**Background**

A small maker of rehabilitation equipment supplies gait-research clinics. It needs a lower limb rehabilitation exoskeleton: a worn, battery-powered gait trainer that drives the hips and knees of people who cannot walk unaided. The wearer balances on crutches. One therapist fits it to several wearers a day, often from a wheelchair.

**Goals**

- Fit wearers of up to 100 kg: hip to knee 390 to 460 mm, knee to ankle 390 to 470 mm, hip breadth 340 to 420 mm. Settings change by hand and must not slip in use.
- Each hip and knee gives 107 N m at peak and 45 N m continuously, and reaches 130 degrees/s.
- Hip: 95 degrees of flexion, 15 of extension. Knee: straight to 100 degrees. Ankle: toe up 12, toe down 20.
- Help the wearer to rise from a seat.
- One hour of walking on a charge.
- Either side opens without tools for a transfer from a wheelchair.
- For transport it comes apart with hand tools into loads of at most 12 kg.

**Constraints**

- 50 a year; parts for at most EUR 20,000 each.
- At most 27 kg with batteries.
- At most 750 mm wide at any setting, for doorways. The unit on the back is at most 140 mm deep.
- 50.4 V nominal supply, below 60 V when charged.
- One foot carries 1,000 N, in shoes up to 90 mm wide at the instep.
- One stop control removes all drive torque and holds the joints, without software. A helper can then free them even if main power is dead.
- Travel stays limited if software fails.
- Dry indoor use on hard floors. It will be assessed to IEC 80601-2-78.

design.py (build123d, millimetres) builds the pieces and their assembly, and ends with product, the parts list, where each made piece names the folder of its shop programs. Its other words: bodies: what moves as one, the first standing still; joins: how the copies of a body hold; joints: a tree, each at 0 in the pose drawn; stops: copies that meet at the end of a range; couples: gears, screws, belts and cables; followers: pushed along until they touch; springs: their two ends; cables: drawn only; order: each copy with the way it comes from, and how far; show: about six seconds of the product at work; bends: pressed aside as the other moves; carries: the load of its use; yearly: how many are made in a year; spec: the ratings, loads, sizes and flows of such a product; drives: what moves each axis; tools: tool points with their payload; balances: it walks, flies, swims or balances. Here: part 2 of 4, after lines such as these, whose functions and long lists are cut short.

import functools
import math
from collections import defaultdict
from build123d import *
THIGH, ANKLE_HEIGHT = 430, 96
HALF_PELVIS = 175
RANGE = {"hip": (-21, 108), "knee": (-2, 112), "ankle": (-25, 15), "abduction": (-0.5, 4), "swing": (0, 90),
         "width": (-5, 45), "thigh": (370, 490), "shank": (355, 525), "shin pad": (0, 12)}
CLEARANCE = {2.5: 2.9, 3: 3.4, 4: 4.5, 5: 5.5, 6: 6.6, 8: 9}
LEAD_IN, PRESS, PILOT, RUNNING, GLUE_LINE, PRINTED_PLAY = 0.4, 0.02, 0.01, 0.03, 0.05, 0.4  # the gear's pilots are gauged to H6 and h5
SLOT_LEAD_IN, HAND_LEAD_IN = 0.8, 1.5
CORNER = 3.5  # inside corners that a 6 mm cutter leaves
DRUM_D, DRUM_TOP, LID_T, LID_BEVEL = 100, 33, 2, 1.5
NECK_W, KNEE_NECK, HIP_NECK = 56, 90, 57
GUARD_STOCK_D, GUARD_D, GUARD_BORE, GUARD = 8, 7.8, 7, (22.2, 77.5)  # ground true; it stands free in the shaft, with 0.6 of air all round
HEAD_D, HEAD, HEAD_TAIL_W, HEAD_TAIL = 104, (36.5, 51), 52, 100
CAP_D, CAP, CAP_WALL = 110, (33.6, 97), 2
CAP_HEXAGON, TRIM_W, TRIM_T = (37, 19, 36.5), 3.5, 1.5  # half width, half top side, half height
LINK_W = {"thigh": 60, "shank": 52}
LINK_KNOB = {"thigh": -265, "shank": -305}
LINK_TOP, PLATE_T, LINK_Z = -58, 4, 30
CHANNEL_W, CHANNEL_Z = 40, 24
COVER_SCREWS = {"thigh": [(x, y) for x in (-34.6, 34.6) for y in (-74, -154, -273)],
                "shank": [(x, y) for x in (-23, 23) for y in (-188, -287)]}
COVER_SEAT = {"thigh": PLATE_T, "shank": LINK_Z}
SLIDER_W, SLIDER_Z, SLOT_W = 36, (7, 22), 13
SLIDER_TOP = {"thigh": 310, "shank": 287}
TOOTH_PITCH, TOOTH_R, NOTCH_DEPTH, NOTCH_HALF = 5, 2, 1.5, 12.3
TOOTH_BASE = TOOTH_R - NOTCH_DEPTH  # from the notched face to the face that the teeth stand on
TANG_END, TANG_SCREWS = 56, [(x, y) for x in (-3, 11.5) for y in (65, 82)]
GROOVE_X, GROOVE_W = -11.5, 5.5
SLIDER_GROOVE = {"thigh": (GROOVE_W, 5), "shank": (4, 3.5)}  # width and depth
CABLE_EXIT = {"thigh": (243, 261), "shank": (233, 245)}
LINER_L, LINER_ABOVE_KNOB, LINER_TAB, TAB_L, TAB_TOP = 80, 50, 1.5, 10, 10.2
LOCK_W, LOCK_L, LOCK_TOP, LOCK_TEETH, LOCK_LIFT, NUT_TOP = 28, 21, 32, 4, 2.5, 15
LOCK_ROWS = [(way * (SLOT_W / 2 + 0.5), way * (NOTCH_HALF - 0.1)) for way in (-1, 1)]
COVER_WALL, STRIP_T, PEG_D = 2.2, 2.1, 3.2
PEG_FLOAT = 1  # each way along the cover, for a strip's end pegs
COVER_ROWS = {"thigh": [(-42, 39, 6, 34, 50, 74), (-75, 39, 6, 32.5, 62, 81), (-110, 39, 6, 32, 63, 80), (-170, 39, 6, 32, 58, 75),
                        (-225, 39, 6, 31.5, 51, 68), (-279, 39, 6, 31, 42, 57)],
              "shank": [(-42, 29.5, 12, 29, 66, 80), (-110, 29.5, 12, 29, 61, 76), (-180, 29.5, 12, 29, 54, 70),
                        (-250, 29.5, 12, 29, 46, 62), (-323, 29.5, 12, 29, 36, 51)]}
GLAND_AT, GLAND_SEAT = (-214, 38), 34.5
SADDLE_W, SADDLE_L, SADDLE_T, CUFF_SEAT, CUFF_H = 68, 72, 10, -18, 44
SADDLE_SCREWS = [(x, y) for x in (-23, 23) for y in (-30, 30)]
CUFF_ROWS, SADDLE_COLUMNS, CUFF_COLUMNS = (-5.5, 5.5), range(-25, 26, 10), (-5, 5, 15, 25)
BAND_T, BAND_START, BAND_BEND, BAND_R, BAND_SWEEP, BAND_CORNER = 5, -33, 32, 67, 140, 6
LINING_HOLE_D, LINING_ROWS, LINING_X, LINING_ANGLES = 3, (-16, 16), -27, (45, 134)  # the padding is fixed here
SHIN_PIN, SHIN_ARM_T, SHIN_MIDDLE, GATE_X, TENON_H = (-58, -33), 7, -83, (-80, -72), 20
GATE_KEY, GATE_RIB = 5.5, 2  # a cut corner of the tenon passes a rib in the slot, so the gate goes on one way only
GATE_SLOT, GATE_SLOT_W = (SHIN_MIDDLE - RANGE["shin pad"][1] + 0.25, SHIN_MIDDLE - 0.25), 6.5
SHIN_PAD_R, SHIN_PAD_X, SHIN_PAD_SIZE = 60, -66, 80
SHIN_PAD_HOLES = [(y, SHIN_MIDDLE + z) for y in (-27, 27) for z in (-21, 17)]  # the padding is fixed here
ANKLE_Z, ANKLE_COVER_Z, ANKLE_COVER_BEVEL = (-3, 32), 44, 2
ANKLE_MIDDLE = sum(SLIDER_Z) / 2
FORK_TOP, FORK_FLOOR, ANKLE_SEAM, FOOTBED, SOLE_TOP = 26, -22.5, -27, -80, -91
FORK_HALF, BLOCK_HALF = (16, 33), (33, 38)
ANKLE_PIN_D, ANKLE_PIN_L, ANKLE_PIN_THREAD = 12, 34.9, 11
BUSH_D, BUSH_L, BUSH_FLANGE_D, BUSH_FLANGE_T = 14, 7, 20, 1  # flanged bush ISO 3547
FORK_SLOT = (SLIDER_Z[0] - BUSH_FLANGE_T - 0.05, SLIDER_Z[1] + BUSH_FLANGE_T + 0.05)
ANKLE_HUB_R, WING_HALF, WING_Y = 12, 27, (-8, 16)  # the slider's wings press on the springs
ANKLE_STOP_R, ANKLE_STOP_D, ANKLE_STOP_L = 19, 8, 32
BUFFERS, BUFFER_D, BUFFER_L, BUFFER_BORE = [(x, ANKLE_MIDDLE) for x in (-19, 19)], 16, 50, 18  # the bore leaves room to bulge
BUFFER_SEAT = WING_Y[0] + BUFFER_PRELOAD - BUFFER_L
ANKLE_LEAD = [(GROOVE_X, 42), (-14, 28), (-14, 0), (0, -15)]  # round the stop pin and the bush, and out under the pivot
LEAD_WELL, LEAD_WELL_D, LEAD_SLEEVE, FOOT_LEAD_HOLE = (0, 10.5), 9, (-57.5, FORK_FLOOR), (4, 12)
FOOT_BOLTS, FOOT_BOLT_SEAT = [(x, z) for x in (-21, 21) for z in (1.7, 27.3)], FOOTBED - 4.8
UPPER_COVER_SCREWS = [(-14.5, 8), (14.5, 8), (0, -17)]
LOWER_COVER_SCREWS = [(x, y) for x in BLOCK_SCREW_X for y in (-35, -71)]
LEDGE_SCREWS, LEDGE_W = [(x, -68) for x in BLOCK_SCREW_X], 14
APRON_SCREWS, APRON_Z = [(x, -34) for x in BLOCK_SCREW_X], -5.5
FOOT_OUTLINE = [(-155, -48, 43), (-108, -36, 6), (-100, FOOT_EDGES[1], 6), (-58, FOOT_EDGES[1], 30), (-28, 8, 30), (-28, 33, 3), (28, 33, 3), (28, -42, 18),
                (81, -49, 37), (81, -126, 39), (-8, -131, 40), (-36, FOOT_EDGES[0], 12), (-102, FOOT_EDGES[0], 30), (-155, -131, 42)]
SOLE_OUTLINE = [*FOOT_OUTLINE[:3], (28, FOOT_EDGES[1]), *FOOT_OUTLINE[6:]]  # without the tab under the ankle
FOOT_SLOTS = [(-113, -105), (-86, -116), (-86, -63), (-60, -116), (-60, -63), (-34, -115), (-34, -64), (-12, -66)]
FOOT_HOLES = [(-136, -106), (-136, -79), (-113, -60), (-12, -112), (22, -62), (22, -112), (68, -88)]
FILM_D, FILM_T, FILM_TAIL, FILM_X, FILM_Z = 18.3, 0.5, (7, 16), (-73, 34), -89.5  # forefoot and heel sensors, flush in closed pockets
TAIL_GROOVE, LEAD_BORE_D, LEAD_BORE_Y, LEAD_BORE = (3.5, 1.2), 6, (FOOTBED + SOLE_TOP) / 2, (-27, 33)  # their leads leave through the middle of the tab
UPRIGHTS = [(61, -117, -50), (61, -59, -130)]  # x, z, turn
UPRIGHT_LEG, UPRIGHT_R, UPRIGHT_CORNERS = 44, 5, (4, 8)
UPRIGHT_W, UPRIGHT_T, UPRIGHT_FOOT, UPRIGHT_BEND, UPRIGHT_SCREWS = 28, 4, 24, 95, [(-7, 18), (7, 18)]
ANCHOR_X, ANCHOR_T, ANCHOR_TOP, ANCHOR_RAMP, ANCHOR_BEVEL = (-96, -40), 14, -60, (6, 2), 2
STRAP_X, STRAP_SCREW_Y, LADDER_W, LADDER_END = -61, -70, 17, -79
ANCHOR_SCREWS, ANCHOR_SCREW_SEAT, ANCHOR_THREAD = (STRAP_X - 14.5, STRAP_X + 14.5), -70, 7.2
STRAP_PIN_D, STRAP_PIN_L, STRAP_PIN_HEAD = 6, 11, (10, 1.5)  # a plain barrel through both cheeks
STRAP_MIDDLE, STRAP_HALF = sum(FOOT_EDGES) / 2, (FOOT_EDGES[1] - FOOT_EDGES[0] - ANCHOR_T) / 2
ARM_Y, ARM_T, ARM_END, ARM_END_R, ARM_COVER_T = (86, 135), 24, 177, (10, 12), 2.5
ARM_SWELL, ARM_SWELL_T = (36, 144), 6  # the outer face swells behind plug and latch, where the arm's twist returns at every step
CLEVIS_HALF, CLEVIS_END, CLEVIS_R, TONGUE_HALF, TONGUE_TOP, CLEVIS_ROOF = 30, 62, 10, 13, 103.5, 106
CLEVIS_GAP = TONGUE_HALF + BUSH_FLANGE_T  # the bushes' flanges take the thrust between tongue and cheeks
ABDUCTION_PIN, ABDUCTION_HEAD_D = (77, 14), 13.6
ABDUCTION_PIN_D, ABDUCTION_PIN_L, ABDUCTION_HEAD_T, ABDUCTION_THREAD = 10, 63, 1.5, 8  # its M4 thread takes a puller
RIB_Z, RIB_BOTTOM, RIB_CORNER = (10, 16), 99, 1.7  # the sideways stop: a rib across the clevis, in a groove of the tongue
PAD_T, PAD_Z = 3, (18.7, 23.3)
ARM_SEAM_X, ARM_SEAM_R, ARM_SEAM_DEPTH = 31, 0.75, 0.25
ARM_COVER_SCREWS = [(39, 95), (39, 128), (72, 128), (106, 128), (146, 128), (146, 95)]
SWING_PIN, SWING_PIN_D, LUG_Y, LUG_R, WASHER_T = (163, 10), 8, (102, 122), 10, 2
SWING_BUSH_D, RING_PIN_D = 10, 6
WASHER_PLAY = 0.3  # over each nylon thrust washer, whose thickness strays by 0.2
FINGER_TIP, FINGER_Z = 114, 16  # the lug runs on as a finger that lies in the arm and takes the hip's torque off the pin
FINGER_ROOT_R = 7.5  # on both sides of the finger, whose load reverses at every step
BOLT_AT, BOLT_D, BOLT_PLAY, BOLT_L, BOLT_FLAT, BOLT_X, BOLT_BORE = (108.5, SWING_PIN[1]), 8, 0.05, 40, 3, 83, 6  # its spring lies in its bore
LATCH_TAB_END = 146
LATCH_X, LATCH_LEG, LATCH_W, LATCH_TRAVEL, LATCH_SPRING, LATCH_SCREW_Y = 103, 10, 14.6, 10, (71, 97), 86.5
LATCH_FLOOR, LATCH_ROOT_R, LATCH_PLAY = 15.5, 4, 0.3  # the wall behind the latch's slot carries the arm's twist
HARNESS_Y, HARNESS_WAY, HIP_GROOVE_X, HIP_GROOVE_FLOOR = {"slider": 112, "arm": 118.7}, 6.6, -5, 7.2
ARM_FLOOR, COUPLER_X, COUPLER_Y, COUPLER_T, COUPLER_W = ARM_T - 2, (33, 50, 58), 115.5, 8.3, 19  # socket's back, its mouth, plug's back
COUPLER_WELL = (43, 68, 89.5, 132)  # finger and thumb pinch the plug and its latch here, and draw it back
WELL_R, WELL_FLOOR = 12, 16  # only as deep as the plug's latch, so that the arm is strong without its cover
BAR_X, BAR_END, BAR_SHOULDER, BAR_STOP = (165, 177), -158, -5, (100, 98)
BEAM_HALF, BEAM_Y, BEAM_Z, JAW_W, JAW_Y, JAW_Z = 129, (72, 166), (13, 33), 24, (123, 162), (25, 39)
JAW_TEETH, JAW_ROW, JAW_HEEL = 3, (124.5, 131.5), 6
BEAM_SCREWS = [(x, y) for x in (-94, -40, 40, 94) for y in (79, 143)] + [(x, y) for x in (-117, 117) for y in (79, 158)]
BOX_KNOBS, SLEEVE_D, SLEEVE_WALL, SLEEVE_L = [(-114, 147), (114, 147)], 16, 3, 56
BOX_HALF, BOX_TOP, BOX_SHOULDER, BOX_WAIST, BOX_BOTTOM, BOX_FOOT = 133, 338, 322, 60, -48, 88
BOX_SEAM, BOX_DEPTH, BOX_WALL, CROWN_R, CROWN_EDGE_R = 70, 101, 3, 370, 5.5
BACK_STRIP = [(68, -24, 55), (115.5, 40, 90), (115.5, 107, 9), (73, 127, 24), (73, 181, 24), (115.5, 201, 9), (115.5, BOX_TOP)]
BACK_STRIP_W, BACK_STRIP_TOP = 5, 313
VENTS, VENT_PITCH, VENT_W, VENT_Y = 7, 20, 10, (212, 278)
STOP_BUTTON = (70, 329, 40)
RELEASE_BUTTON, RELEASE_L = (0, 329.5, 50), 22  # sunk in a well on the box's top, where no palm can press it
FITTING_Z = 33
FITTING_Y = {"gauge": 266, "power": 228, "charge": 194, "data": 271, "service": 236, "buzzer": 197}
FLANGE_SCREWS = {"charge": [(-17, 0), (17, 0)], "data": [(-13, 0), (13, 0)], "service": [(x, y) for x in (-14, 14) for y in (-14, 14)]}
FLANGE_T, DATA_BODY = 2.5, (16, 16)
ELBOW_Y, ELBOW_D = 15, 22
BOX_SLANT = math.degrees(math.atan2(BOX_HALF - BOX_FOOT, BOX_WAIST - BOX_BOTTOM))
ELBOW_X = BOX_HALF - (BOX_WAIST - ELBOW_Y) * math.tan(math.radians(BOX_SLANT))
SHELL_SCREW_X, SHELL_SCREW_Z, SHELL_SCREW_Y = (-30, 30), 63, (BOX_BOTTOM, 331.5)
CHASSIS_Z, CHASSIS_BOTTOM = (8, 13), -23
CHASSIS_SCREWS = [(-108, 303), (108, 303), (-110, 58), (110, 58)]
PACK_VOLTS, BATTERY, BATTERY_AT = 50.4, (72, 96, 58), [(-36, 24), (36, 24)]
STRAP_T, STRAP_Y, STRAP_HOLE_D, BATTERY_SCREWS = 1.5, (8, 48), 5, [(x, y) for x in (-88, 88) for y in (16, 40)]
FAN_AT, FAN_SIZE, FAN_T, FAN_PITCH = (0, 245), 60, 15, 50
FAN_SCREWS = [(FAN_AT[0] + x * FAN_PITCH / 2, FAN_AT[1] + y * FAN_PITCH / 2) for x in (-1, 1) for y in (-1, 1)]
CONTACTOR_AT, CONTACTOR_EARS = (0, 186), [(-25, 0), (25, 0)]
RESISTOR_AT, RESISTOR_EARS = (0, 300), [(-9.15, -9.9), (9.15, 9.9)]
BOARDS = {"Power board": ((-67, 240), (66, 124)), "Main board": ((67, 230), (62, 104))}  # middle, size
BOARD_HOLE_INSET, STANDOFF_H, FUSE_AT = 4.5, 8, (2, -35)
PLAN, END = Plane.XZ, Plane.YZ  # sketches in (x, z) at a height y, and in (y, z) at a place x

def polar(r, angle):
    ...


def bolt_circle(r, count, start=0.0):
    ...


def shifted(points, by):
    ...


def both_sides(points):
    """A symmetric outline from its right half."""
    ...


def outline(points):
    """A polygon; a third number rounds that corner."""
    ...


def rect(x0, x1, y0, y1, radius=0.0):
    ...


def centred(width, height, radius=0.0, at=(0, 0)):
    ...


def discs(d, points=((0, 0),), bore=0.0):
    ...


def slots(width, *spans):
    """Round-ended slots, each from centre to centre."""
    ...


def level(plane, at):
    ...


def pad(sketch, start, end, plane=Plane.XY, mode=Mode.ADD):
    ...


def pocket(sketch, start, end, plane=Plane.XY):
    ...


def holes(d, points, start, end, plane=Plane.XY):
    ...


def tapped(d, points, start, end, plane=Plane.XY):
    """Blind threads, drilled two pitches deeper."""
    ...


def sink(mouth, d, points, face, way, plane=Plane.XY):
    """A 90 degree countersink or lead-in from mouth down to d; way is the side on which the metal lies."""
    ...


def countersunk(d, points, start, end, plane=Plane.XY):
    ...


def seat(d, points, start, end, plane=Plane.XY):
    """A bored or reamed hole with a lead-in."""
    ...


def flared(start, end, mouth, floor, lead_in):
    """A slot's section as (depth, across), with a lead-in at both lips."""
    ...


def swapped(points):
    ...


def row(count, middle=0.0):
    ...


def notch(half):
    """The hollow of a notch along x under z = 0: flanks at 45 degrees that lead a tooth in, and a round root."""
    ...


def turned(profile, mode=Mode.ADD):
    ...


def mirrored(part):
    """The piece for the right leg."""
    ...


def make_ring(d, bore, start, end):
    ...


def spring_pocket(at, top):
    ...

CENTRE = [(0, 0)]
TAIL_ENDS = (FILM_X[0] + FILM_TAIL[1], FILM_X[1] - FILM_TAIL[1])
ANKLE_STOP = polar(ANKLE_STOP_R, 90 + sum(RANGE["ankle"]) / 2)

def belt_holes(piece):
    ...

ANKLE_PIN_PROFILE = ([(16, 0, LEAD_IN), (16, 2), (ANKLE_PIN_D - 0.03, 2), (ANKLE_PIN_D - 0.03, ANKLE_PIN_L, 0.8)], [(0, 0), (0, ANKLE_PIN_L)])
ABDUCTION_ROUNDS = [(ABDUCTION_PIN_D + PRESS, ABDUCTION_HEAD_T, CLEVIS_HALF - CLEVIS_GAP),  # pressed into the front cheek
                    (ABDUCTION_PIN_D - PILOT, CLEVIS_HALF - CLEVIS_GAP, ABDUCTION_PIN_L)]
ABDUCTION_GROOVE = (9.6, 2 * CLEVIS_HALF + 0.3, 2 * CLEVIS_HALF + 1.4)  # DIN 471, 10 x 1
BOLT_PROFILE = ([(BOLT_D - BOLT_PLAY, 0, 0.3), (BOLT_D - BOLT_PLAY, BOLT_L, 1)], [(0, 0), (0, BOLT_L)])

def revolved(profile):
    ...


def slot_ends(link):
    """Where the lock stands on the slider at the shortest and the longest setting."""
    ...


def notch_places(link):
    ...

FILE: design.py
def slider_bar(link, shape, way_out):
    """The slotted, notched bar; its harness groove ends along the corners way_out."""
    (low, high), (width, depth) = slot_ends(link), SLIDER_GROOVE[link]
    groove = [(GROOVE_X, CABLE_EXIT[link][1]), *way_out]
    with BuildPart() as bar:
        pad(shape, *SLIDER_Z)
        pocket(slots(SLOT_W, ((0, low + 0.1), (0, high - 0.1))), *SLIDER_Z)
        with Locations(*[(0, y, SLIDER_Z[1]) for y in notch_places(link)]):
            add(notch(NOTCH_HALF), mode=Mode.SUBTRACT)
        pocket(slots(width, *zip(groove, groove[1:])), SLIDER_Z[0], SLIDER_Z[0] + depth)
        pocket(slots(GROOVE_W, [(GROOVE_X, y) for y in CABLE_EXIT[link]]), *SLIDER_Z)
    return bar.part


def make_thigh_slider():
    half = SLIDER_W / 2
    shape = outline(both_sides([(half, TANG_END, 4), (half, SLIDER_TOP["thigh"], 6)]))
    with BuildPart() as slider:
        add(slider_bar("thigh", shape, [(GROOVE_X, TANG_END)]))
        pad(shape & rect(-half, half, TANG_END, KNEE_NECK), LID_T, SLIDER_Z[0])  # the tang fills the knee's socket
        pocket(slots(GROOVE_W, ((GROOVE_X, TANG_END), (GROOVE_X, KNEE_NECK))), LID_T, SLIDER_Z[0])
        for way in (-1, 1):  # lead-in for the socket
            pocket(outline([(way * half, SLIDER_Z[1]), (way * (half - LEAD_IN), SLIDER_Z[1]), (way * half, SLIDER_Z[1] - LEAD_IN)]), TANG_END, SLIDER_TOP["thigh"], PLAN)
        holes(CLEARANCE[4], TANG_SCREWS, LID_T, SLIDER_Z[1])
        holes(7.5, TANG_SCREWS, LID_T, 8)
    return slider.part


def make_shank_slider():
    half, play = SLIDER_W / 2, 0.2
    swing = RANGE["ankle"][1] - RANGE["ankle"][0] - math.degrees(play / ANKLE_STOP_R)
    with BuildSketch() as shape:
        add(outline(both_sides([(WING_HALF, WING_Y[0], 3), (half, WING_Y[1], 20), (half, SLIDER_TOP["shank"], 6)])))
        Circle(ANKLE_HUB_R)
        fillet([v for v in shape.vertices() if abs(v.Y - WING_Y[0]) < 0.01 and abs(v.X) < ANKLE_HUB_R], 5.5)
    with BuildPart() as slider:
        add(slider_bar("shank", shape.sketch, ANKLE_LEAD))
        for face in SLIDER_Z:
            seat(BUSH_D, CENTRE, face, ANKLE_MIDDLE)
        with BuildSketch(Plane.XY.offset(SLIDER_Z[0])):  # the ankle's stop pin runs here
            with BuildLine(mode=Mode.PRIVATE) as path:
                CenterArc((0, 0), ANKLE_STOP_R, 90 - swing / 2, swing)
            SlotArc(path.wire(), ANKLE_STOP_D + play)
        extrude(amount=SLIDER_Z[1], dir=(0, 0, 1), mode=Mode.SUBTRACT)
    return slider.part


def make_slide_liner():
    channel = CHANNEL_W / 2
    with BuildPart() as liner:
        pad(rect(15, channel, -LINER_L / 2, LINER_L / 2), PLATE_T, CHANNEL_Z)
        pocket(rect(0, SLIDER_W / 2 + 0.08, -LINER_L, LINER_L), SLIDER_Z[0] - 0.05, SLIDER_Z[1] + 0.1)
        pad(rect(channel, channel + LINER_TAB, -TAB_L / 2, TAB_L / 2), PLATE_T, TAB_TOP - 0.2)
    return liner.part


def make_lock_block():
    base = SLIDER_Z[1] + TOOTH_BASE
    with BuildPart() as block:  # with the knob undone, its spring clicks it from notch to notch
        pad(centred(LOCK_W, LOCK_L, CORNER), base, LOCK_TOP)
        for span in LOCK_ROWS:
            pad(discs(2 * TOOTH_R, [(y, base) for y in row(LOCK_TEETH)]), *span, END)
        holes(CLEARANCE[8], CENTRE, base, LOCK_TOP)
        spring_pocket((0, 0), LOCK_TOP)
    return block.part


def make_lock_nut():
    tab = CHANNEL_W / 2 + 1.6
    with BuildPart() as nut:  # its boss stands in the slider's slot as the end stop
        pad(outline(both_sides([(8, -9, 3), (15, -TAB_L / 2, 6), (tab, -TAB_L / 2), (tab, TAB_L / 2), (15, TAB_L / 2, 6), (8, 9, 3)])), PLATE_T + 0.1, SLIDER_Z[0])
        pad(discs(SLOT_W - 0.2), SLIDER_Z[0], NUT_TOP)
        holes(8, CENTRE, PLATE_T, NUT_TOP)
    return nut.part


@functools.cache
def cover_body(link, inset=0.0):
    """A leg cover's skin: leaning flanks, a crease, and a crowned roof that falls toward the knob."""
    with BuildPart() as body:
        for y, rim_half, rim, half, crease, ridge in COVER_ROWS[link]:
            shoulder = (half - inset, crease - 0.5 * inset)
            with BuildSketch(level(PLAN, y)):
                with BuildLine():
                    Polyline((-shoulder[0], shoulder[1]), (inset - rim_half, rim + inset), (rim_half - inset, rim + inset), shoulder)
                    ThreePointArc(shoulder, (0, ridge - inset), (-shoulder[0], shoulder[1]))
                make_face()
        loft()
    return body.part


def trim_outline(link):
    """The muscle line on a cover: it forks toward the hip on the thigh, and round the knob on the shank."""
    knob = LINK_KNOB[link]
    with BuildSketch() as sketch:
        if link == "thigh":
            add(outline(both_sides([(4, knob), (5, -150, 200), (11, -90, 30), (31, -72), (31, -65), (0, -86, 30)])))
            add(discs(27, [(0, knob)]))
        else:
            add(outline(both_sides([(0, knob + 24, 7), (15, knob + 4, 20), (18, knob - 17), (23, knob - 17), (20, knob + 6, 25), (4, knob + 34, 40), (4, -57)])))
        add(discs(19, [(0, knob)]), mode=Mode.SUBTRACT)
    return sketch.sketch


def strip_pegs(link):
    return [(y, ridge) for y, *_, ridge in COVER_ROWS[link][-4:-1]]


def make_cover_strip(link):
    with BuildPart() as strip:
        pad(trim_outline(link), 40, CAP[1])
        for way in (-1, 1) if link == "thigh" else ():  # the fork's ends turn down the flanks
            pad(outline([(-72, 70), (-65, 70), (-65, 62), (-50, 47), (-50, 40), (-56, 40), (-72, 59)]), way * 30.5, way * 45, END)
        add(cover_body(link, -STRIP_T), mode=Mode.INTERSECT)
        add(cover_body(link, -GLUE_LINE), mode=Mode.SUBTRACT)
        for y, ridge in strip_pegs(link):
            pad(discs(PEG_D, [(0, y)]), ridge - COVER_WALL, ridge + 1)
    return strip.part


@functools.cache
def leg_cover(link):
    half, seat_z, end = LINK_W[link] / 2 + 0.3, COVER_SEAT[link], COVER_ROWS[link][-1][0]
    upper_peg, middle_peg, lower_peg = [y for y, _ in strip_pegs(link)]
    with BuildPart() as room:
        add(cover_body(link, COVER_WALL))
        pocket(rect(-50, 50, end - 1, end + COVER_WALL), 0, CAP[1])
        pocket(slots(8.6, *[((x, y), (2 * x, y)) for x, y in COVER_SCREWS[link]]), seat_z, seat_z + 10)  # bosses
        pocket(slots(24, ((0, LINK_KNOB[link]), (0, end))), LOCK_TOP + LOCK_LIFT, CAP[1])  # the knob's well, which stops the lock's lift
    with BuildPart() as cover:
        add(cover_body(link))
        add(room.part, mode=Mode.SUBTRACT)
        pocket(rect(-half, half, end - 1, 0), 0, LINK_Z)
        pocket(rect(-50, 50, LINK_TOP - 2, 0), 0, HEAD[0])
        pocket(rect(-half, half, -HEAD_TAIL - 2, 0), 0, HEAD[0] + 0.3)
        pocket(rect(-30, 30, -52, 0), 0, HEAD[1] + 0.5)
        holes(CAP_D + 0.6, CENTRE, 0, CAP[1])
        holes(19, [(0, LINK_KNOB[link])], LINK_Z, CAP[1])
        if link == "thigh":
            pad(discs(8, COVER_SCREWS[link]), seat_z, seat_z + 3)
        holes(4, COVER_SCREWS[link], seat_z, seat_z + 7.5)
        # the strip's middle peg locates it, and its end pegs stand in slots
        holes(PEG_D + PRINTED_PLAY, [(0, middle_peg)], LINK_Z, CAP[1])
        pocket(slots(PEG_D + PRINTED_PLAY, *[((0, y - PEG_FLOAT), (0, y + PEG_FLOAT)) for y in (upper_peg, lower_peg)]), LINK_Z, CAP[1])
    return cover.part


def make_shank_cover():
    return leg_cover("shank")


def make_left_thigh_cover():
    with BuildPart() as cover:
        add(leg_cover("thigh"))
        pad(discs(18, [GLAND_AT]), -GLAND_SEAT, 4 - GLAND_SEAT, END)
        pocket(discs(18, [GLAND_AT]), -GLAND_SEAT - 5, -GLAND_SEAT, END)
        holes(10, [GLAND_AT], -GLAND_SEAT, 5 - GLAND_SEAT, END)
    return cover.part


def make_right_thigh_cover():
    return mirrored(make_left_thigh_cover())


# ---- Cuffs

def make_cuff_saddle(link):
    lip = COVER_ROWS[link][0][2] - 0.5
    with BuildPart() as saddle:
        pad(centred(SADDLE_W, SADDLE_L, 2), -SADDLE_T, lip)
        pocket(centred(LINK_W[link] + 0.4, SADDLE_L), 0, lip)
        pad(centred(SADDLE_W - 2, CUFF_H + 6, 4), CUFF_SEAT, -SADDLE_T)
        for y in (-17, 17):  # lightening
            pocket(centred(46, 11, CORNER, (0, y)), CUFF_SEAT + 3, 0)
        pocket(centred(46, 45, CORNER), 2 - SADDLE_T, 0)
        tapped(4, [(x, y) for x in SADDLE_COLUMNS for y in CUFF_ROWS], CUFF_SEAT, CUFF_SEAT + 7.1)
        holes(CLEARANCE[3], SADDLE_SCREWS, -SADDLE_T, 0)
        holes(6.5, SADDLE_SCREWS, -SADDLE_T, -6)
    return saddle.part


CUFF_HOLES = [(x, y) for x in CUFF_COLUMNS for y in CUFF_ROWS]
BAND_SLOT, BAND_SLOT_ANGLE = (4.5, 32), 126


def make_thigh_cuff():
    centre = (BAND_BEND, 0, CUFF_SEAT - BAND_T - BAND_R)
    with BuildPart() as cuff:
        pad(rect(BAND_START, BAND_BEND, -CUFF_H / 2, CUFF_H / 2), CUFF_SEAT - BAND_T, CUFF_SEAT)
        revolve(cuff.faces().sort_by(Axis.X)[-1], Axis(centre, (0, 1, 0)), BAND_SWEEP)
        fillet([e for e in cuff.edges() if abs(e.length - BAND_T) < 0.01 and abs(e.center().X - BAND_BEND) > 1], BAND_CORNER)
        with Locations(Pos(centre) * Rot(0, BAND_SLOT_ANGLE, 0) * Pos(0, 0, BAND_R)):  # for webbing
            Box(*BAND_SLOT, 4 * BAND_T, mode=Mode.SUBTRACT)
        with Locations(*[Pos(centre) * Rot(0, angle, 0) * Pos(0, y, BAND_R) for angle in LINING_ANGLES for y in LINING_ROWS]):
            Cylinder(LINING_HOLE_D / 2, 4 * BAND_T, mode=Mode.SUBTRACT)
        holes(LINING_HOLE_D, [(LINING_X, y) for y in LINING_ROWS], CUFF_SEAT - BAND_T, CUFF_SEAT)
        countersunk(4, CUFF_HOLES, CUFF_SEAT - BAND_T, CUFF_SEAT)
    return cuff.part


KNUCKLE_X, KNUCKLE_END, TENON_FLOOR = (SHIN_PIN[0] - 7, SHIN_PIN[0] + 7), SHIN_PIN[1] - 9, SHIN_PIN[1] + 7


def make_shin_arm():
    face, half = CUFF_SEAT - SHIN_ARM_T, TENON_H / 2 + 0.1
    with BuildPart() as arm:
        pad(outline([(32, CUFF_SEAT), (KNUCKLE_X[0], CUFF_SEAT, 7), (KNUCKLE_X[0], KNUCKLE_END), (KNUCKLE_X[1], KNUCKLE_END), (KNUCKLE_X[1], face, 7.5), (32, face)]),
            -CUFF_H / 2, CUFF_H / 2, PLAN)
        pocket(outline(swapped(flared(-half, half, KNUCKLE_END, TENON_FLOOR, HAND_LEAD_IN))), -70, -40, END)
        pad(rect(*KNUCKLE_X, -half, half) - rect(-70, KNUCKLE_X[1] - GATE_RIB, -half, half, 1.7), TENON_FLOOR - GATE_RIB, TENON_FLOOR)
        holes(RING_PIN_D + 0.1, [SHIN_PIN], -CUFF_H, CUFF_H, PLAN)
        countersunk(4, CUFF_HOLES, face, CUFF_SEAT)
    return arm.part

def make_shin_gate():
    (front, back), shoulder, tip = GATE_X, KNUCKLE_END - 0.1, TENON_FLOOR - 0.1
    with BuildPart() as gate:  # its shoulders bear on the arm's end, so one pin holds it rigid
        pad(outline([(KNUCKLE_X[1], tip - GATE_KEY), (KNUCKLE_X[1] - GATE_KEY, tip), (KNUCKLE_X[0], tip), (KNUCKLE_X[0], shoulder - 3, 7.5), (front, -63, 20), (front, -107, 30),
                     (-73, -126, 2), (-65, -124, 2), (back, -107, 22), (back, -66, 12), (KNUCKLE_X[1], shoulder)]), -CUFF_H / 2, CUFF_H / 2, PLAN)
        for way in (-1, 1):
            cheek = [(TENON_H / 2, shoulder), (TENON_H / 2, tip - HAND_LEAD_IN), (TENON_H / 2 - HAND_LEAD_IN, tip), (CUFF_H, tip), (CUFF_H, shoulder)]
            pocket(outline([(way * y, z) for y, z in cheek]), -70, -40, END)
        holes(RING_PIN_D + 0.1, [SHIN_PIN], -CUFF_H, CUFF_H, PLAN)
        pocket(slots(GATE_SLOT_W, [(0, z) for z in GATE_SLOT]), front, back, END)
    return gate.part


def make_shin_pad():
    centre = [(SHIN_PAD_X + SHIN_PAD_R, SHIN_MIDDLE)]
    with BuildPart() as shell:
        pad(discs(2 * SHIN_PAD_R, centre), -SHIN_PAD_SIZE, SHIN_PAD_SIZE, PLAN)
        pad(centred(SHIN_PAD_SIZE, SHIN_PAD_SIZE, 14, (0, SHIN_MIDDLE - 2)), SHIN_PAD_X - 1, SHIN_PAD_X + 30, END, Mode.INTERSECT)
        for way in (-1, 1):  # rails above and below the gate
            pad(outline([(SHIN_PAD_X + 12, SHIN_MIDDLE - 30), (GATE_X[1] - 3, SHIN_MIDDLE - 26, 8), (GATE_X[1] - 3, SHIN_MIDDLE + 22, 8), (SHIN_PAD_X + 12, SHIN_MIDDLE + 28)]),
                way * (CUFF_H / 2 + 0.25), way * (CUFF_H / 2 + 10), PLAN)
        pad(discs(14, [(0, SHIN_MIDDLE)]), GATE_X[1], SHIN_PAD_X + 3, END)
        holes(2 * SHIN_PAD_R - 8, centre, -SHIN_PAD_SIZE, SHIN_PAD_SIZE, PLAN)
        holes(7, [(0, SHIN_MIDDLE)], GATE_X[1], GATE_X[1] + 8, END)
        holes(LINING_HOLE_D, SHIN_PAD_HOLES, GATE_X[0], SHIN_PAD_X + 20, END)
        holes(6, SHIN_PAD_HOLES, GATE_X[0], SHIN_PAD_X, END)
    return shell.part


# ---- Ankle and foot

def fork_outline(bottom=ANKLE_SEAM, corner=1):
    return outline(both_sides([(FORK_HALF[1], bottom, corner), (FORK_HALF[0], FORK_TOP, 6)]))


def block_outline(top=ANKLE_SEAM, bottom=FOOTBED, corner=1):
    return outline(both_sides([(BLOCK_HALF[1], bottom, 3), (BLOCK_HALF[0], top, corner)]))


def make_left_ankle_fork():
    inner, outer = ANKLE_Z
    with BuildPart() as fork:
        pad(fork_outline(), inner, outer)
        pocket(outline(flared(*FORK_SLOT, FORK_TOP, FORK_FLOOR, SLOT_LEAD_IN)), -40, 40, END)
        holes(16.5, CENTRE, inner, inner + 2)
        seat(ANKLE_PIN_D, CENTRE, inner + 2, outer)
        seat(ANKLE_STOP_D - PRESS, [ANKLE_STOP], inner, outer)
        tapped(3, UPPER_COVER_SCREWS, outer, outer - 5.5)
        tapped(5, FOOT_BOLTS, ANKLE_SEAM, -13.5, PLAN)
        holes(BUFFER_BORE, BUFFERS, ANKLE_SEAM, FORK_FLOOR, PLAN)
        holes(LEAD_WELL_D, [LEAD_WELL], ANKLE_SEAM, FORK_FLOOR, PLAN)
    return fork.part


def make_right_ankle_fork():
    return mirrored(make_left_ankle_fork())


def make_left_ankle_block():
    inner, outer = ANKLE_Z
    with BuildPart() as block:
        pad(block_outline(), inner, outer)
        pocket(rect(-12.5, 12.5, -76, -57, 5.5), inner, outer)  # for the sole sensor's amplifier
        holes(CLEARANCE[5], FOOT_BOLTS, FOOTBED, ANKLE_SEAM, PLAN)
        holes(BUFFER_BORE, BUFFERS, BUFFER_SEAT, ANKLE_SEAM, PLAN)
        holes(LEAD_WELL_D, [LEAD_WELL], -66, ANKLE_SEAM, PLAN)
        holes(9, [FOOT_LEAD_HOLE], FOOTBED, -70, PLAN)
        holes(10, [(-39, ANKLE_MIDDLE)], -40, -30, END)  # a socket in the front face
        tapped(3, LOWER_COVER_SCREWS, outer, outer - 5.5)
        tapped(3, LEDGE_SCREWS, inner, 7)
        tapped(3, APRON_SCREWS, inner, 3.5)
    return block.part


def make_right_ankle_block():
    return mirrored(make_left_ankle_block())


def make_ankle_pin():
    with BuildPart() as pin:
        revolved(ANKLE_PIN_PROFILE)
        tapped(5, CENTRE, ANKLE_PIN_L, ANKLE_PIN_L - ANKLE_PIN_THREAD)
    return pin.part


def ankle_cover(shape, room, screw_places):
    with BuildPart() as cover:
        pad(shape, ANKLE_Z[1], ANKLE_COVER_Z)
        chamfer(cover.edges().group_by(Axis.Z)[-1], ANKLE_COVER_BEVEL)
        pocket(room - discs(9, screw_places), ANKLE_Z[1], ANKLE_COVER_Z - 2.5)
        holes(CLEARANCE[3], screw_places, ANKLE_Z[1], ANKLE_COVER_Z)
        holes(6, screw_places, ANKLE_COVER_Z - 4.5, ANKLE_COVER_Z)
    return cover.part


def make_upper_ankle_cover():
    return ankle_cover(fork_outline(ANKLE_SEAM + 1, 3), outline(both_sides([(29, -23, 2), (14, 23, 4)])), UPPER_COVER_SCREWS)


def make_lower_ankle_cover():
    return ankle_cover(block_outline(ANKLE_SEAM - 1.5, FOOTBED + 3, 3), outline(both_sides([(35, -74, 2), (30.5, -31.5, 2)])), LOWER_COVER_SCREWS)


def make_inner_ankle_cover():
    back, top = ANKLE_Z[0], ANKLE_SEAM - 2
    with BuildPart() as cover:
        pad(outline([(FOOTBED, back), (top, back), (top, APRON_Z), (-44, APRON_Z), (-60, -LEDGE_W, 2), (FOOTBED, -LEDGE_W)]), -BLOCK_HALF[0], BLOCK_HALF[0], END)
        pocket(rect(-10, 10, FOOTBED + 2.5, -60, 2), 2.5 - LEDGE_W, back)
        holes(CLEARANCE[3], LEDGE_SCREWS, -LEDGE_W, back)
        holes(6, LEDGE_SCREWS, -LEDGE_W, -6)
        countersunk(3, APRON_SCREWS, APRON_Z, back)
    return cover.part


def upright_place(x, z, turn):
    return Pos(x, FOOTBED - UPRIGHT_T, z) * Rot(0, turn, 0)


def film_outline(play):
    """A sole sensor's disc, with its tail along x."""
    with BuildSketch() as sketch:
        Circle(FILM_D / 2 + play)
        add(rect(0, FILM_TAIL[1] + play, -FILM_TAIL[0] / 2 - play, FILM_TAIL[0] / 2 + play, 2))
    return sketch.sketch


def make_left_foot_plate():
    lead_x = FOOT_LEAD_HOLE[0]
    with BuildPart() as plate:
        pad(outline(FOOT_OUTLINE), SOLE_TOP, FOOTBED, PLAN)
        pocket(slots(14, *[((x, z - 9), (x, z + 9)) for x, z in FOOT_SLOTS]), SOLE_TOP, FOOTBED, PLAN)
        holes(15, FOOT_HOLES, SOLE_TOP, FOOTBED, PLAN)
        holes(CLEARANCE[5], FOOT_BOLTS, SOLE_TOP, FOOTBED, PLAN)
        holes(9.5, FOOT_BOLTS, SOLE_TOP, FOOT_BOLT_SEAT, PLAN)
        # the sole shuts the sensors' pockets and the grooves for their leads
        for x, turn in zip(FILM_X, (0, 180)):
            pocket(Pos(x, FILM_Z) * Rot(0, 0, turn) * film_outline(0.3), SOLE_TOP, SOLE_TOP + FILM_T, PLAN)
        pocket(slots(TAIL_GROOVE[0], [(x, FILM_Z) for x in TAIL_ENDS], ((lead_x, FILM_Z), (lead_x, LEAD_BORE[0]))), SOLE_TOP, SOLE_TOP + TAIL_GROOVE[1], PLAN)
        pocket(slots(TAIL_GROOVE[0], [(lead_x, LEAD_BORE[0] + z) for z in (-2, 2.5)]), SOLE_TOP, LEAD_BORE_Y + 1, PLAN)
        holes(LEAD_BORE_D, [(lead_x, LEAD_BORE_Y)], LEAD_BORE[0] + 0.3 * LEAD_BORE_D, LEAD_BORE[1])
        with Locations((lead_x, LEAD_BORE_Y, LEAD_BORE[0] + 0.15 * LEAD_BORE_D)):  # the drill's point
            Cone(0, LEAD_BORE_D / 2, 0.3 * LEAD_BORE_D, mode=Mode.SUBTRACT)
        holes(9, [FOOT_LEAD_HOLE], LEAD_BORE_Y + 0.5, FOOTBED, PLAN)
        for place in [upright_place(*upright) for upright in UPRIGHTS]:
            extrude(place * (PLAN * rect(-UPRIGHT_W / 2 - 0.5, UPRIGHT_W / 2 + 0.5, -12, UPRIGHT_FOOT + 0.5, CORNER)), UPRIGHT_T, dir=(0, 1, 0), mode=Mode.SUBTRACT)
            screw_places = [(place * Pos(x, 0, z)).position for x, z in UPRIGHT_SCREWS]
            holes(3, [(p.X, p.Z) for p in screw_places], SOLE_TOP, FOOTBED, PLAN)
        tapped(4, [(x, STRAP_MIDDLE + way * STRAP_HALF) for x in ANCHOR_SCREWS for way in (-1, 1)], FOOTBED, FOOTBED - ANCHOR_THREAD, PLAN)
    return plate.part


def make_right_foot_plate():
    return mirrored(make_left_foot_plate())


def make_sole():
    with BuildPart() as tread:  # bonded to the plate's metal all over
        pad(outline(SOLE_OUTLINE), 0, ANKLE_HEIGHT + SOLE_TOP)
    return tread.part


def make_heel_upright():
    half, bend = UPRIGHT_W / 2, UPRIGHT_R + UPRIGHT_T
    with BuildPart() as upright:
        pad(outline(both_sides([(half, bend), (half, UPRIGHT_FOOT, UPRIGHT_CORNERS[0])])), 0, UPRIGHT_T, PLAN)
        revolve(upright.faces().sort_by(Axis.Z)[0], Axis((0, bend, bend), (1, 0, 0)), UPRIGHT_BEND)
        leg = Pos(0, bend, bend) * Rot(UPRIGHT_BEND - 90, 0, 0) * Pos(0, 0, -bend)
        extrude(leg * outline(both_sides([(half, 0), (half, UPRIGHT_LEG, UPRIGHT_CORNERS[1])])), UPRIGHT_T)
        countersunk(3, UPRIGHT_SCREWS, UPRIGHT_T, 0, PLAN)
    return upright.part


def make_strap_anchor():
    (front, back), half, (run, rise), bottom = ANCHOR_X, ANCHOR_T / 2, ANCHOR_RAMP, FOOTBED
    ramps = [(half - rise, front), (half, front + run), (half, back - run), (half - rise, back)]
    bevels = [(half, bottom), (half, ANCHOR_TOP - ANCHOR_BEVEL), (half - ANCHOR_BEVEL, ANCHOR_TOP)]
    with BuildPart() as anchor:
        pad(outline([(front, bottom), (back, bottom), (back, ANCHOR_TOP, 2), (front + 16, ANCHOR_TOP, 4), (front, ANCHOR_TOP - 12, 4)]), -half, half)
        pad(outline(swapped(both_sides(ramps))), bottom, ANCHOR_TOP, PLAN, Mode.INTERSECT)  # the other foot glances off
        pad(outline(swapped(both_sides(bevels))), front, back, END, Mode.INTERSECT)
        pocket(rect(STRAP_X - LADDER_W / 2 - 0.3, STRAP_X + LADDER_W / 2 + 0.3, bottom, ANCHOR_TOP), -1.7, 1.7)
        holes(CLEARANCE[4], [(x, 0) for x in ANCHOR_SCREWS], bottom, ANCHOR_TOP, PLAN)
        holes(7.5, [(x, 0) for x in ANCHOR_SCREWS], ANCHOR_SCREW_SEAT, ANCHOR_TOP, PLAN)
        holes(STRAP_PIN_D + 0.2, [(STRAP_X, STRAP_SCREW_Y)], -half, half)
        for way in (-1, 1):
            holes(STRAP_PIN_HEAD[0] + PRINTED_PLAY, [(STRAP_X, STRAP_SCREW_Y)], way * half, way * STRAP_PIN_L / 2)
            sink(STRAP_PIN_D + 1, STRAP_PIN_D + 0.2, [(STRAP_X, STRAP_SCREW_Y)], way * STRAP_PIN_L / 2, -way)
    return anchor.part


# ---- Pelvic frame

LUG_FRONT, RECESS_END = SWING_PIN[0] - LUG_R, FINGER_TIP - 0.5
LATCH_SLOT = (LATCH_X - LATCH_LEG / 2 - LATCH_TRAVEL, LATCH_X + LATCH_LEG / 2)
WIDTH_NOTCH_HALF = (JAW_ROW[1] - JAW_ROW[0]) / 2 + 0.3
WIDTH_NOTCHES = row((RANGE["width"][1] - RANGE["width"][0]) // TOOTH_PITCH + JAW_TEETH, BOX_KNOBS[1][0] - HALF_PELVIS - sum(RANGE["width"]) / 2)


def arm_cover_outline(play):
    """The lid over the arm's hollow; with play, its recess."""
    over = 10 * bool(play)
    start, end = CLEVIS_HALF + 4 - play, LUG_FRONT - 0.3 + play
    return outline([(start, ARM_Y[0] - over), (end, ARM_Y[0] - over), (end, ARM_Y[1] + over), (start, ARM_Y[1] + over), (start, 127 + play),
                    (-12 - play, 127 + play, CORNER), (-12 - play, CLEVIS_ROOF + 1.5 - play, CORNER), (start, CLEVIS_ROOF + 1.5 - play)])


def latch_section(start, end, mouth, floor):
    """The latch's slot, or the leg that slides in it, seen from below."""
    return outline([(start, mouth), (end, mouth), (end, floor, LATCH_ROOT_R), (start, floor, LATCH_ROOT_R)])


def make_left_pelvic_arm():
    (low, top), under, over = ARM_Y, LUG_Y[0] - RUNNING, LUG_Y[1] + RUNNING
    way_low, seat_x, slot_x = over - HARNESS_WAY, LATCH_SPRING[0], LATCH_SLOT[0]
    with BuildPart() as arm:
        pad(outline([(-CLEVIS_HALF, CLEVIS_END), (-CLEVIS_GAP, CLEVIS_END), (-CLEVIS_GAP, CLEVIS_ROOF, CORNER), (CLEVIS_GAP, CLEVIS_ROOF, CORNER), (CLEVIS_GAP, CLEVIS_END),
                     (CLEVIS_HALF, CLEVIS_END), (CLEVIS_HALF, low, CORNER), (ARM_END, low), (ARM_END, top), (-CLEVIS_HALF, top, 16)]), 0, ARM_T)
        pad(outline([(CLEVIS_END, 0, CLEVIS_R), (top, 0), (top, ARM_T), (CLEVIS_END, ARM_T, CLEVIS_R)]), -CLEVIS_HALF, ARM_END, END, Mode.INTERSECT)
        pad(outline([(-CLEVIS_HALF, 0), (ARM_END, 0, ARM_END_R[0]), (ARM_END, ARM_T, ARM_END_R[1]), (-CLEVIS_HALF, ARM_T)]), CLEVIS_END, top, PLAN, Mode.INTERSECT)
        (start, end), swell = ARM_SWELL, ARM_T + ARM_SWELL_T
        pad(outline([(start - 3, ARM_T - 1), (end + 3, ARM_T - 1), (end + 3, ARM_T), (end, ARM_T, 6), (end - 6, swell, 6), (start + 6, swell, 6), (start, ARM_T, 6),
                     (start - 3, ARM_T)]), low, top, PLAN)
        pocket(rect(LUG_FRONT - 0.05, ARM_END + 10, LUG_Y[0] - WASHER_T - WASHER_PLAY, LUG_Y[1] + WASHER_T + WASHER_PLAY), 0, ARM_T)
        pocket(arm_cover_outline(0.25), 0, ARM_COVER_T)
        pad(rect(-CLEVIS_GAP, CLEVIS_GAP, CLEVIS_END + CLEVIS_R, CLEVIS_ROOF) - rect(-CLEVIS_GAP, CLEVIS_GAP, 0, RIB_BOTTOM, RIB_CORNER), *RIB_Z)
        # harness way, with the rooms for latch spring and leg coupler
        pocket(rect(*COUPLER_WELL, WELL_R), 0, WELL_FLOOR)
        pocket(slots(COUPLER_T + 0.2, ((CLEVIS_GAP + 5, COUPLER_Y), (COUPLER_WELL[1], COUPLER_Y))), 0, ARM_FLOOR)
        pocket(rect(COUPLER_X[2], seat_x + 10, BOLT_AT[0] + BOLT_D / 2, over, CORNER), 0, ARM_FLOOR)
        pocket(outline([(-9, CLEVIS_ROOF - 2), (9, CLEVIS_ROOF - 2), (12, 110), (COUPLER_X[1], 110), (COUPLER_X[1], over), (-9, over, 8)]), 0, 8.5)
        pocket(outline([(seat_x, under - 1, CORNER), (slot_x - 4, under - 1, CORNER), (slot_x - 4, way_low), (RECESS_END, way_low), (RECESS_END, under + 4.5, CORNER),
                        (LUG_FRONT, under + 4.5), (LUG_FRONT, over), (seat_x, over, CORNER)]), 0, ARM_FLOOR)
        # recess for the slider's finger, its corner relieved
        pocket(outline([(RECESS_END, over), (RECESS_END, under - 4, 3.3), (RECESS_END + 7, under - 4, 3.3), (RECESS_END + 7, under), (LUG_FRONT, under), (LUG_FRONT, over)]), 0, FINGER_Z)
        # latch
        pocket(latch_section(*LATCH_SLOT, 0, LATCH_FLOOR), low, over, PLAN)
        holes(BOLT_D, [BOLT_AT], slot_x - 10, RECESS_END, END)
        seat(SWING_PIN_D, [SWING_PIN], top, low, PLAN)
        holes(ABDUCTION_HEAD_D + 0.4, [ABDUCTION_PIN], -CLEVIS_HALF, ABDUCTION_HEAD_T - CLEVIS_HALF, END)
        seat(ABDUCTION_PIN_D, [ABDUCTION_PIN], ABDUCTION_HEAD_T - CLEVIS_HALF, CLEVIS_HALF, END)
        tapped(3, ARM_COVER_SCREWS, ARM_COVER_T, 9)
        belt_holes("arm")
        holes(2 * ARM_SEAM_R, [(ARM_SEAM_X, ARM_T + ARM_SEAM_R - ARM_SEAM_DEPTH)], CLEVIS_END, top, PLAN)  # hanger and arm are one piece, with their seam cut in
    return arm.part


def make_right_pelvic_arm():
    return mirrored(make_left_pelvic_arm())


def make_left_arm_cover():
    with BuildPart() as cover:
        pad(arm_cover_outline(0), 0, ARM_COVER_T)
        pocket(rect(RECESS_END - 0.2, ARM_END, LUG_Y[0] - 0.3, LUG_Y[1] + 0.3), 0, ARM_COVER_T)  # the slider's finger lies flush here
        countersunk(3, ARM_COVER_SCREWS, 0, ARM_COVER_T)
    return cover.part


def make_right_arm_cover():
    return mirrored(make_left_arm_cover())


def make_latch_bolt():
    slide = (0, LATCH_X - BOLT_X)
    with BuildPart() as bolt:
        revolved(BOLT_PROFILE)
        holes(BOLT_BORE, CENTRE, 0, LATCH_SPRING[1] - BOLT_X)
        pocket(centred(BOLT_D, LATCH_LEG + 0.1, at=slide), -BOLT_D, -BOLT_FLAT, PLAN)
        holes(4, [slide], -BOLT_D, BOLT_D, PLAN)
    return bolt.part


def make_latch_slide():
    under, top, leg, end = ARM_Y[0] - 2, BOLT_AT[0] - BOLT_FLAT, LATCH_LEG / 2, LATCH_TAB_END - LATCH_X
    in_slot = latch_section(-leg, leg, -LATCH_W, LATCH_FLOOR - BOLT_AT[1] - LATCH_PLAY)
    with BuildPart() as slide:
        pad(outline([(-leg, under - 4, 1.5), (end, under - 4, 1.5), (end, under, 1.5), (leg, under, 1.7), (leg, top), (-leg, top)]), -LATCH_W / 2, LATCH_W / 2)
        pocket(centred(2 * LATCH_LEG, LATCH_W) - in_slot, ARM_Y[0] - LATCH_PLAY, top, PLAN)
        holes(CLEARANCE[4], CENTRE, under - 4, top, PLAN)
        holes(7.5, CENTRE, under - 4, LATCH_SCREW_Y, PLAN)
    return slide.part


def make_left_pelvic_slider():
    (front, back), (pin_x, pin_z), nose = BAR_X, SWING_PIN, BAR_END + SLOT_LEAD_IN
    stop, harness = BAR_STOP[0] - HALF_PELVIS, HARNESS_Y["slider"]
    with BuildSketch() as lug:
        add(outline([(LUG_FRONT, -2 * FINGER_ROOT_R), (back, -2 * FINGER_ROOT_R), (back, pin_z + LUG_R), (LUG_FRONT, pin_z + LUG_R, LUG_R)]))
        add(rect(FINGER_TIP, pin_x, 0, FINGER_Z))
        fillet([lug.vertices().sort_by_distance((LUG_FRONT, z, 0))[0] for z in (0, FINGER_Z)], FINGER_ROOT_R)
    with BuildPart() as slider:
        pad(outline([(front + SLOT_LEAD_IN, BAR_END), (back - SLOT_LEAD_IN, BAR_END), (back, nose), (back, BAR_SHOULDER), (LUG_FRONT, BAR_SHOULDER),
                     (LUG_FRONT, -22), (front, -22), (front, nose)]), *ARM_Y, PLAN)
        pad(lug.sketch, *LUG_Y, PLAN)
        for edge, face, way in zip(ARM_Y, LUG_Y, (SLOT_LEAD_IN, -SLOT_LEAD_IN)):  # lead-ins of bar and finger
            pocket(outline([(edge, BAR_END), (edge + way, BAR_END), (edge, nose)]), front, back, END)
            pocket(outline([(face, FINGER_Z), (face + way, FINGER_Z), (face, FINGER_Z - SLOT_LEAD_IN)]), FINGER_TIP, LUG_FRONT - 4, END)
        seat(SWING_BUSH_D - PRESS, [SWING_PIN], LUG_Y[1], LUG_Y[0], PLAN)
        # the harness lies in the bar's back and wraps the pin's bush
        for start, floor in ((BAR_END - HARNESS_WAY, back - GROOVE_W), (2.5, pin_x - 3), (FINGER_Z + 0.05, LUG_FRONT - 2)):
            pocket(slots(HARNESS_WAY, ((harness, start + HARNESS_WAY / 2), (harness, ARM_T))), floor, back, END)
        holes(BOLT_D + 0.1, [BOLT_AT], FINGER_TIP, BOLT_X + BOLT_L + 1, END)  # for the latch bolt
        pocket(slots(6.5, ((BAR_STOP[1], stop - RANGE["width"][1] + 0.25), (BAR_STOP[1], stop - RANGE["width"][0] - 0.25))), front, back, END)
        with Locations(*[level(END, back).location * Pos(sum(JAW_ROW) / 2, z) for z in WIDTH_NOTCHES]):
            add(notch(WIDTH_NOTCH_HALF), mode=Mode.SUBTRACT)
    return slider.part


def make_right_pelvic_slider():
    return mirrored(make_left_pelvic_slider())


def make_abduction_pin():
    with BuildPart() as pin:
        turned([(0, 0), (ABDUCTION_HEAD_D, 0, LEAD_IN), (ABDUCTION_HEAD_D, ABDUCTION_HEAD_T), (0, ABDUCTION_HEAD_T)])
        for d, *span in ABDUCTION_ROUNDS:
            pad(discs(d), *span)
        chamfer(pin.edges().group_by(Axis.Z)[-1], LEAD_IN)
        pocket(discs(ABDUCTION_HEAD_D, bore=ABDUCTION_GROOVE[0]), *ABDUCTION_GROOVE[1:])
        tapped(4, CENTRE, 0, ABDUCTION_THREAD)
    return pin.part


def make_abduction_pad():
    with BuildPart() as rubber:  # squeezed between tongue and arm, it steadies the leg's outward swing
        pad(rect(-9, 9, *PAD_Z, 1), 0, PAD_T)
    return rubber.part


def make_pelvic_beam():
    with BuildPart() as beam:
        pad(outline(both_sides([(BEAM_HALF, BEAM_Y[0], 3), (BEAM_HALF, BEAM_Y[1], 3), (97, BEAM_Y[1], 3), (84, 150, 8)])), *BEAM_Z)
        pocket(rect(-BEAM_HALF, BEAM_HALF, ARM_Y[0] - 0.08, ARM_Y[1] + 0.08), BEAM_Z[0], JAW_Z[0] + 0.15)
        for x, _ in BOX_KNOBS:
            way = math.copysign(1, x)
            pocket(rect(x - JAW_W / 2 - 0.15, x + JAW_W / 2 + 0.15, JAW_Y[0] - 0.15, JAW_Y[1] + 0.15, CORNER), JAW_Z[0], BEAM_Z[1])
            pocket(rect(way * 8, way * 96, HARNESS_Y["slider"] - 7.5, HARNESS_Y["slider"] + 10.5, 6), JAW_Z[0], BEAM_Z[1])
            holes(6, [(way * BAR_STOP[0], BAR_STOP[1])], JAW_Z[0], BEAM_Z[1])
        holes(8, BOX_KNOBS, *BEAM_Z)
        tapped(5, BEAM_SCREWS, BEAM_Z[0], BEAM_Z[0] + 12.5)
    return beam.part


def make_clamp_jaw():
    base, stud = JAW_Z[0] + TOOTH_BASE, (0, BOX_KNOBS[0][1])
    with BuildPart() as jaw:  # its teeth click into the slider's notches and its heel bears on the beam
        pad(rect(-JAW_W / 2, JAW_W / 2, *JAW_Y, CORNER), *JAW_Z)
        pocket(rect(-JAW_W, JAW_W, JAW_Y[0], JAW_Y[1] - JAW_HEEL), JAW_Z[0], base)
        pad(discs(2 * TOOTH_R, [(x, base) for x in row(JAW_TEETH)]), *JAW_ROW, PLAN)
        holes(CLEARANCE[8], [stud], *JAW_Z)
        spring_pocket(stud, JAW_Z[1])
    return jaw.part


def make_knob_sleeve():
    return make_ring(SLEEVE_D, SLEEVE_D - 2 * SLEEVE_WALL, 0, SLEEVE_L)


def make_guard_tube():
    return make_ring(GUARD_D, GUARD_BORE, *GUARD)


# ---- Back box

def inset_outline(half, inset):
    with BuildSketch() as sketch:
        add(outline(both_sides(half)))
        if inset:
            offset(amount=-inset)
    return sketch.sketch


def box_outline(inset=0.0):
    return inset_outline([(BOX_FOOT, BOX_BOTTOM, 55), (BOX_HALF, BOX_WAIST, 120), (BOX_HALF, BOX_SHOULDER, 34), (0, BOX_TOP, 600)], inset)


def crowned(sketch, start, inset):
    """A prism that ends on the box's arched back, or so far inside it."""
    arch = discs(2 * (CROWN_R - inset), [(0, BOX_DEPTH - CROWN_R)]) & rect(-BOX_HALF - 10, BOX_HALF + 10, 0, BOX_DEPTH + 10)
    with BuildPart() as prism:
        pad(sketch, start, BOX_DEPTH + 1)
        pad(arch, BOX_BOTTOM - 1, BOX_TOP + 1, PLAN, Mode.INTERSECT)
    return prism.part


def crown_face(shape):
    return shape.faces().sort_by(Axis.Z)[-1]


def elbow_place(way):
    """On the slanted lower flank, with z out of the wall and y up it."""
    out = polar(1, -BOX_SLANT)
    return Plane((way * ELBOW_X, ELBOW_Y, FITTING_Z), x_dir=(0, 0, -way), z_dir=(way * out[0], out[1], 0)).location


def lengthwise(shell):
    """A shell with its height along x, as it lies on the printer's bed."""
    with BuildPart() as lying:
        add(shell, rotation=(0, 0, -90))
    return lying.part

def make_front_shell():
    stop_x, stop_y, stop_z = STOP_BUTTON
    at = {name: (y, FITTING_Z) for name, y in FITTING_Y.items()}
    screw_places = [(x, SHELL_SCREW_Z) for x in SHELL_SCREW_X]
    with BuildPart() as shell:
        pad(box_outline(), 0, BOX_SEAM)
        chamfer(shell.edges().group_by(Axis.Z)[0], 1.5)
        pocket(box_outline(BOX_WALL), BOX_WALL, BOX_SEAM)
        with BuildSketch():
            with Locations((0, sum(VENT_Y) / 2)):
                with GridLocations(VENT_PITCH, 0, VENTS, 1):
                    SlotOverall(VENT_Y[1] - VENT_Y[0], VENT_W, rotation=90)
        extrude(amount=BOX_WALL, mode=Mode.SUBTRACT)
        pad(discs(14, CHASSIS_SCREWS), BOX_WALL, CHASSIS_Z[0])
        holes(5, CHASSIS_SCREWS, 2, CHASSIS_Z[0])
        for x, y in BATTERY_AT:  # ribs under the batteries
            pad(rect(x - 1.5, x + 1.5, BOX_BOTTOM + 1, y - BATTERY[1] / 2 - 0.1), BOX_WALL, 52)
        pad(discs(28, [(stop_x, stop_z)]), stop_y - 4, stop_y - 1.8, PLAN)
        pad(discs(21, [(stop_x, stop_z)]), stop_y - 4, stop_y, PLAN)
        holes(21, [(stop_x, stop_z)], stop_y, stop_y + 5, PLAN)
        holes(25, [(stop_x, stop_z)], stop_y - 8, stop_y - 4, PLAN)
        holes(16 + PRINTED_PLAY, [(stop_x, stop_z)], stop_y - 4, stop_y, PLAN)
        well_y, well = RELEASE_BUTTON[1], [RELEASE_BUTTON[::2]]  # for the release button
        pad(discs(27, well), well_y - BOX_WALL, well_y + 3, PLAN)
        holes(21, well, well_y, BOX_TOP, PLAN)
        holes(16 + PRINTED_PLAY, well, well_y - BOX_WALL, well_y, PLAN)
        left, right = (-BOX_HALF, BOX_WALL - BOX_HALF, END), (BOX_HALF - BOX_WALL, BOX_HALF, END)
        pocket(centred(18 + PRINTED_PLAY, 34 + PRINTED_PLAY, at=at["gauge"]), *left)
        holes(19 + PRINTED_PLAY, [at["power"], at["charge"]], *left)
        pocket(centred(*[size + PRINTED_PLAY for size in DATA_BODY], at=at["data"]), *right)
        holes(24 + PRINTED_PLAY, [at["service"]], *right)
        holes(2.5, shifted(bolt_circle(5, 6) + CENTRE, at["buzzer"]), *right)
        for name, way in (("charge", -1), ("data", 1), ("service", 1)):
            places = shifted(swapped(FLANGE_SCREWS[name]), at[name])
            pad(discs(6, places), way * (BOX_HALF - BOX_WALL - 2), way * (BOX_HALF - 1), END)
            holes(1.7, places, way * (BOX_HALF - BOX_WALL - 2), way * BOX_HALF, END)
        pocket(rect(ARM_Y[0] - 0.7, ARM_Y[1] + 0.7, BEAM_Z[0] - 0.7, JAW_Z[0] + 0.7), -BOX_HALF, BOX_HALF, END)  # pelvic sliders
        with Locations(elbow_place(-1), elbow_place(1)):
            Cylinder((20 + PRINTED_PLAY) / 2, 4 * BOX_WALL, mode=Mode.SUBTRACT)
        holes(CLEARANCE[3], screw_places, BOX_BOTTOM, BOX_TOP, PLAN)
        holes(7, screw_places, SHELL_SCREW_Y[1], BOX_TOP, PLAN)
    return lengthwise(shell.part)


def make_rear_shell():
    lip = BOX_WALL + 0.3
    with BuildPart() as shell:
        add(crowned(box_outline(), BOX_SEAM, 0))
        fillet(crown_face(shell).edges(), CROWN_EDGE_R)
        pad(box_outline(lip), BOX_SEAM - 4, BOX_SEAM)
        add(crowned(box_outline(lip + 2.4), BOX_SEAM - 4, BOX_WALL), mode=Mode.SUBTRACT)
        holes(SLEEVE_D + 1, BOX_KNOBS, BOX_SEAM, BOX_DEPTH)
        for face, way in ((BOX_BOTTOM + lip, 1), (SHELL_SCREW_Y[1] - 2.2, -1)):  # lugs for inserts
            for x in SHELL_SCREW_X:
                pad(rect(x - 5, x + 5, face, face + way * 9), SHELL_SCREW_Z - 5, BOX_DEPTH - BOX_WALL)
            holes(4, [(x, SHELL_SCREW_Z) for x in SHELL_SCREW_X], face, face + way * 7, PLAN)
    return lengthwise(shell.part)


def back_strip_outline():
    """A U that steps round each knob."""
    with BuildSketch() as sketch:
        add(inset_outline(BACK_STRIP, 0))
        add(inset_outline(BACK_STRIP, BACK_STRIP_W), mode=Mode.SUBTRACT)
        add(rect(-BOX_HALF, BOX_HALF, BACK_STRIP_TOP, BOX_TOP), mode=Mode.SUBTRACT)
    return sketch.sketch


def make_back_strip():
    with BuildPart() as strip:
        thicken(crown_face(crowned(back_strip_outline(), BOX_SEAM, -GLUE_LINE)), TRIM_T)
    return strip.part


def board_holes(name):
    width, height = BOARDS[name][1]
    return [(x * (width / 2 - BOARD_HOLE_INSET), y * (height / 2 - BOARD_HOLE_INSET)) for x in (-1, 1) for y in (-1, 1)]


def make_chassis():
    with BuildPart() as plate:  # it shields the boards from the vents
        pad(box_outline(8), *CHASSIS_Z)
        pocket(rect(-BOX_HALF, BOX_HALF, BOX_BOTTOM, CHASSIS_BOTTOM), *CHASSIS_Z)
        holes(FAN_SIZE - 3, [FAN_AT], *CHASSIS_Z)
        for name, (at, _) in BOARDS.items():
            holes(3, shifted(board_holes(name), at), *CHASSIS_Z)
        for at in BATTERY_AT:
            pocket(centred(BATTERY[0] - 18, BATTERY[1] - 26, 8, at), *CHASSIS_Z)
        holes(CLEARANCE[4], CHASSIS_SCREWS, *CHASSIS_Z)
        countersunk(5, BEAM_SCREWS, *CHASSIS_Z)
        holes(4, FAN_SCREWS + BATTERY_SCREWS + shifted(CONTACTOR_EARS, CONTACTOR_AT), *CHASSIS_Z)
        holes(3, shifted(RESISTOR_EARS, RESISTOR_AT), *CHASSIS_Z)
    return plate.part


STRAP_INSIDE, STRAP_END = BATTERY_AT[1][0] + BATTERY[0] / 2 + 0.1, 97


def make_battery_strap():
    t, top = STRAP_T, BATTERY[2]
    with BuildPart() as strap:
        pad(outline(both_sides([(STRAP_INSIDE, top, t), (STRAP_INSIDE, 0, 2 * t), (STRAP_END, 0), (STRAP_END, t), (STRAP_INSIDE + t, t, t), (STRAP_INSIDE + t, top + t, 2 * t)])), *STRAP_Y, PLAN)
        holes(STRAP_HOLE_D, BATTERY_SCREWS, 0, t)
    return strap.part
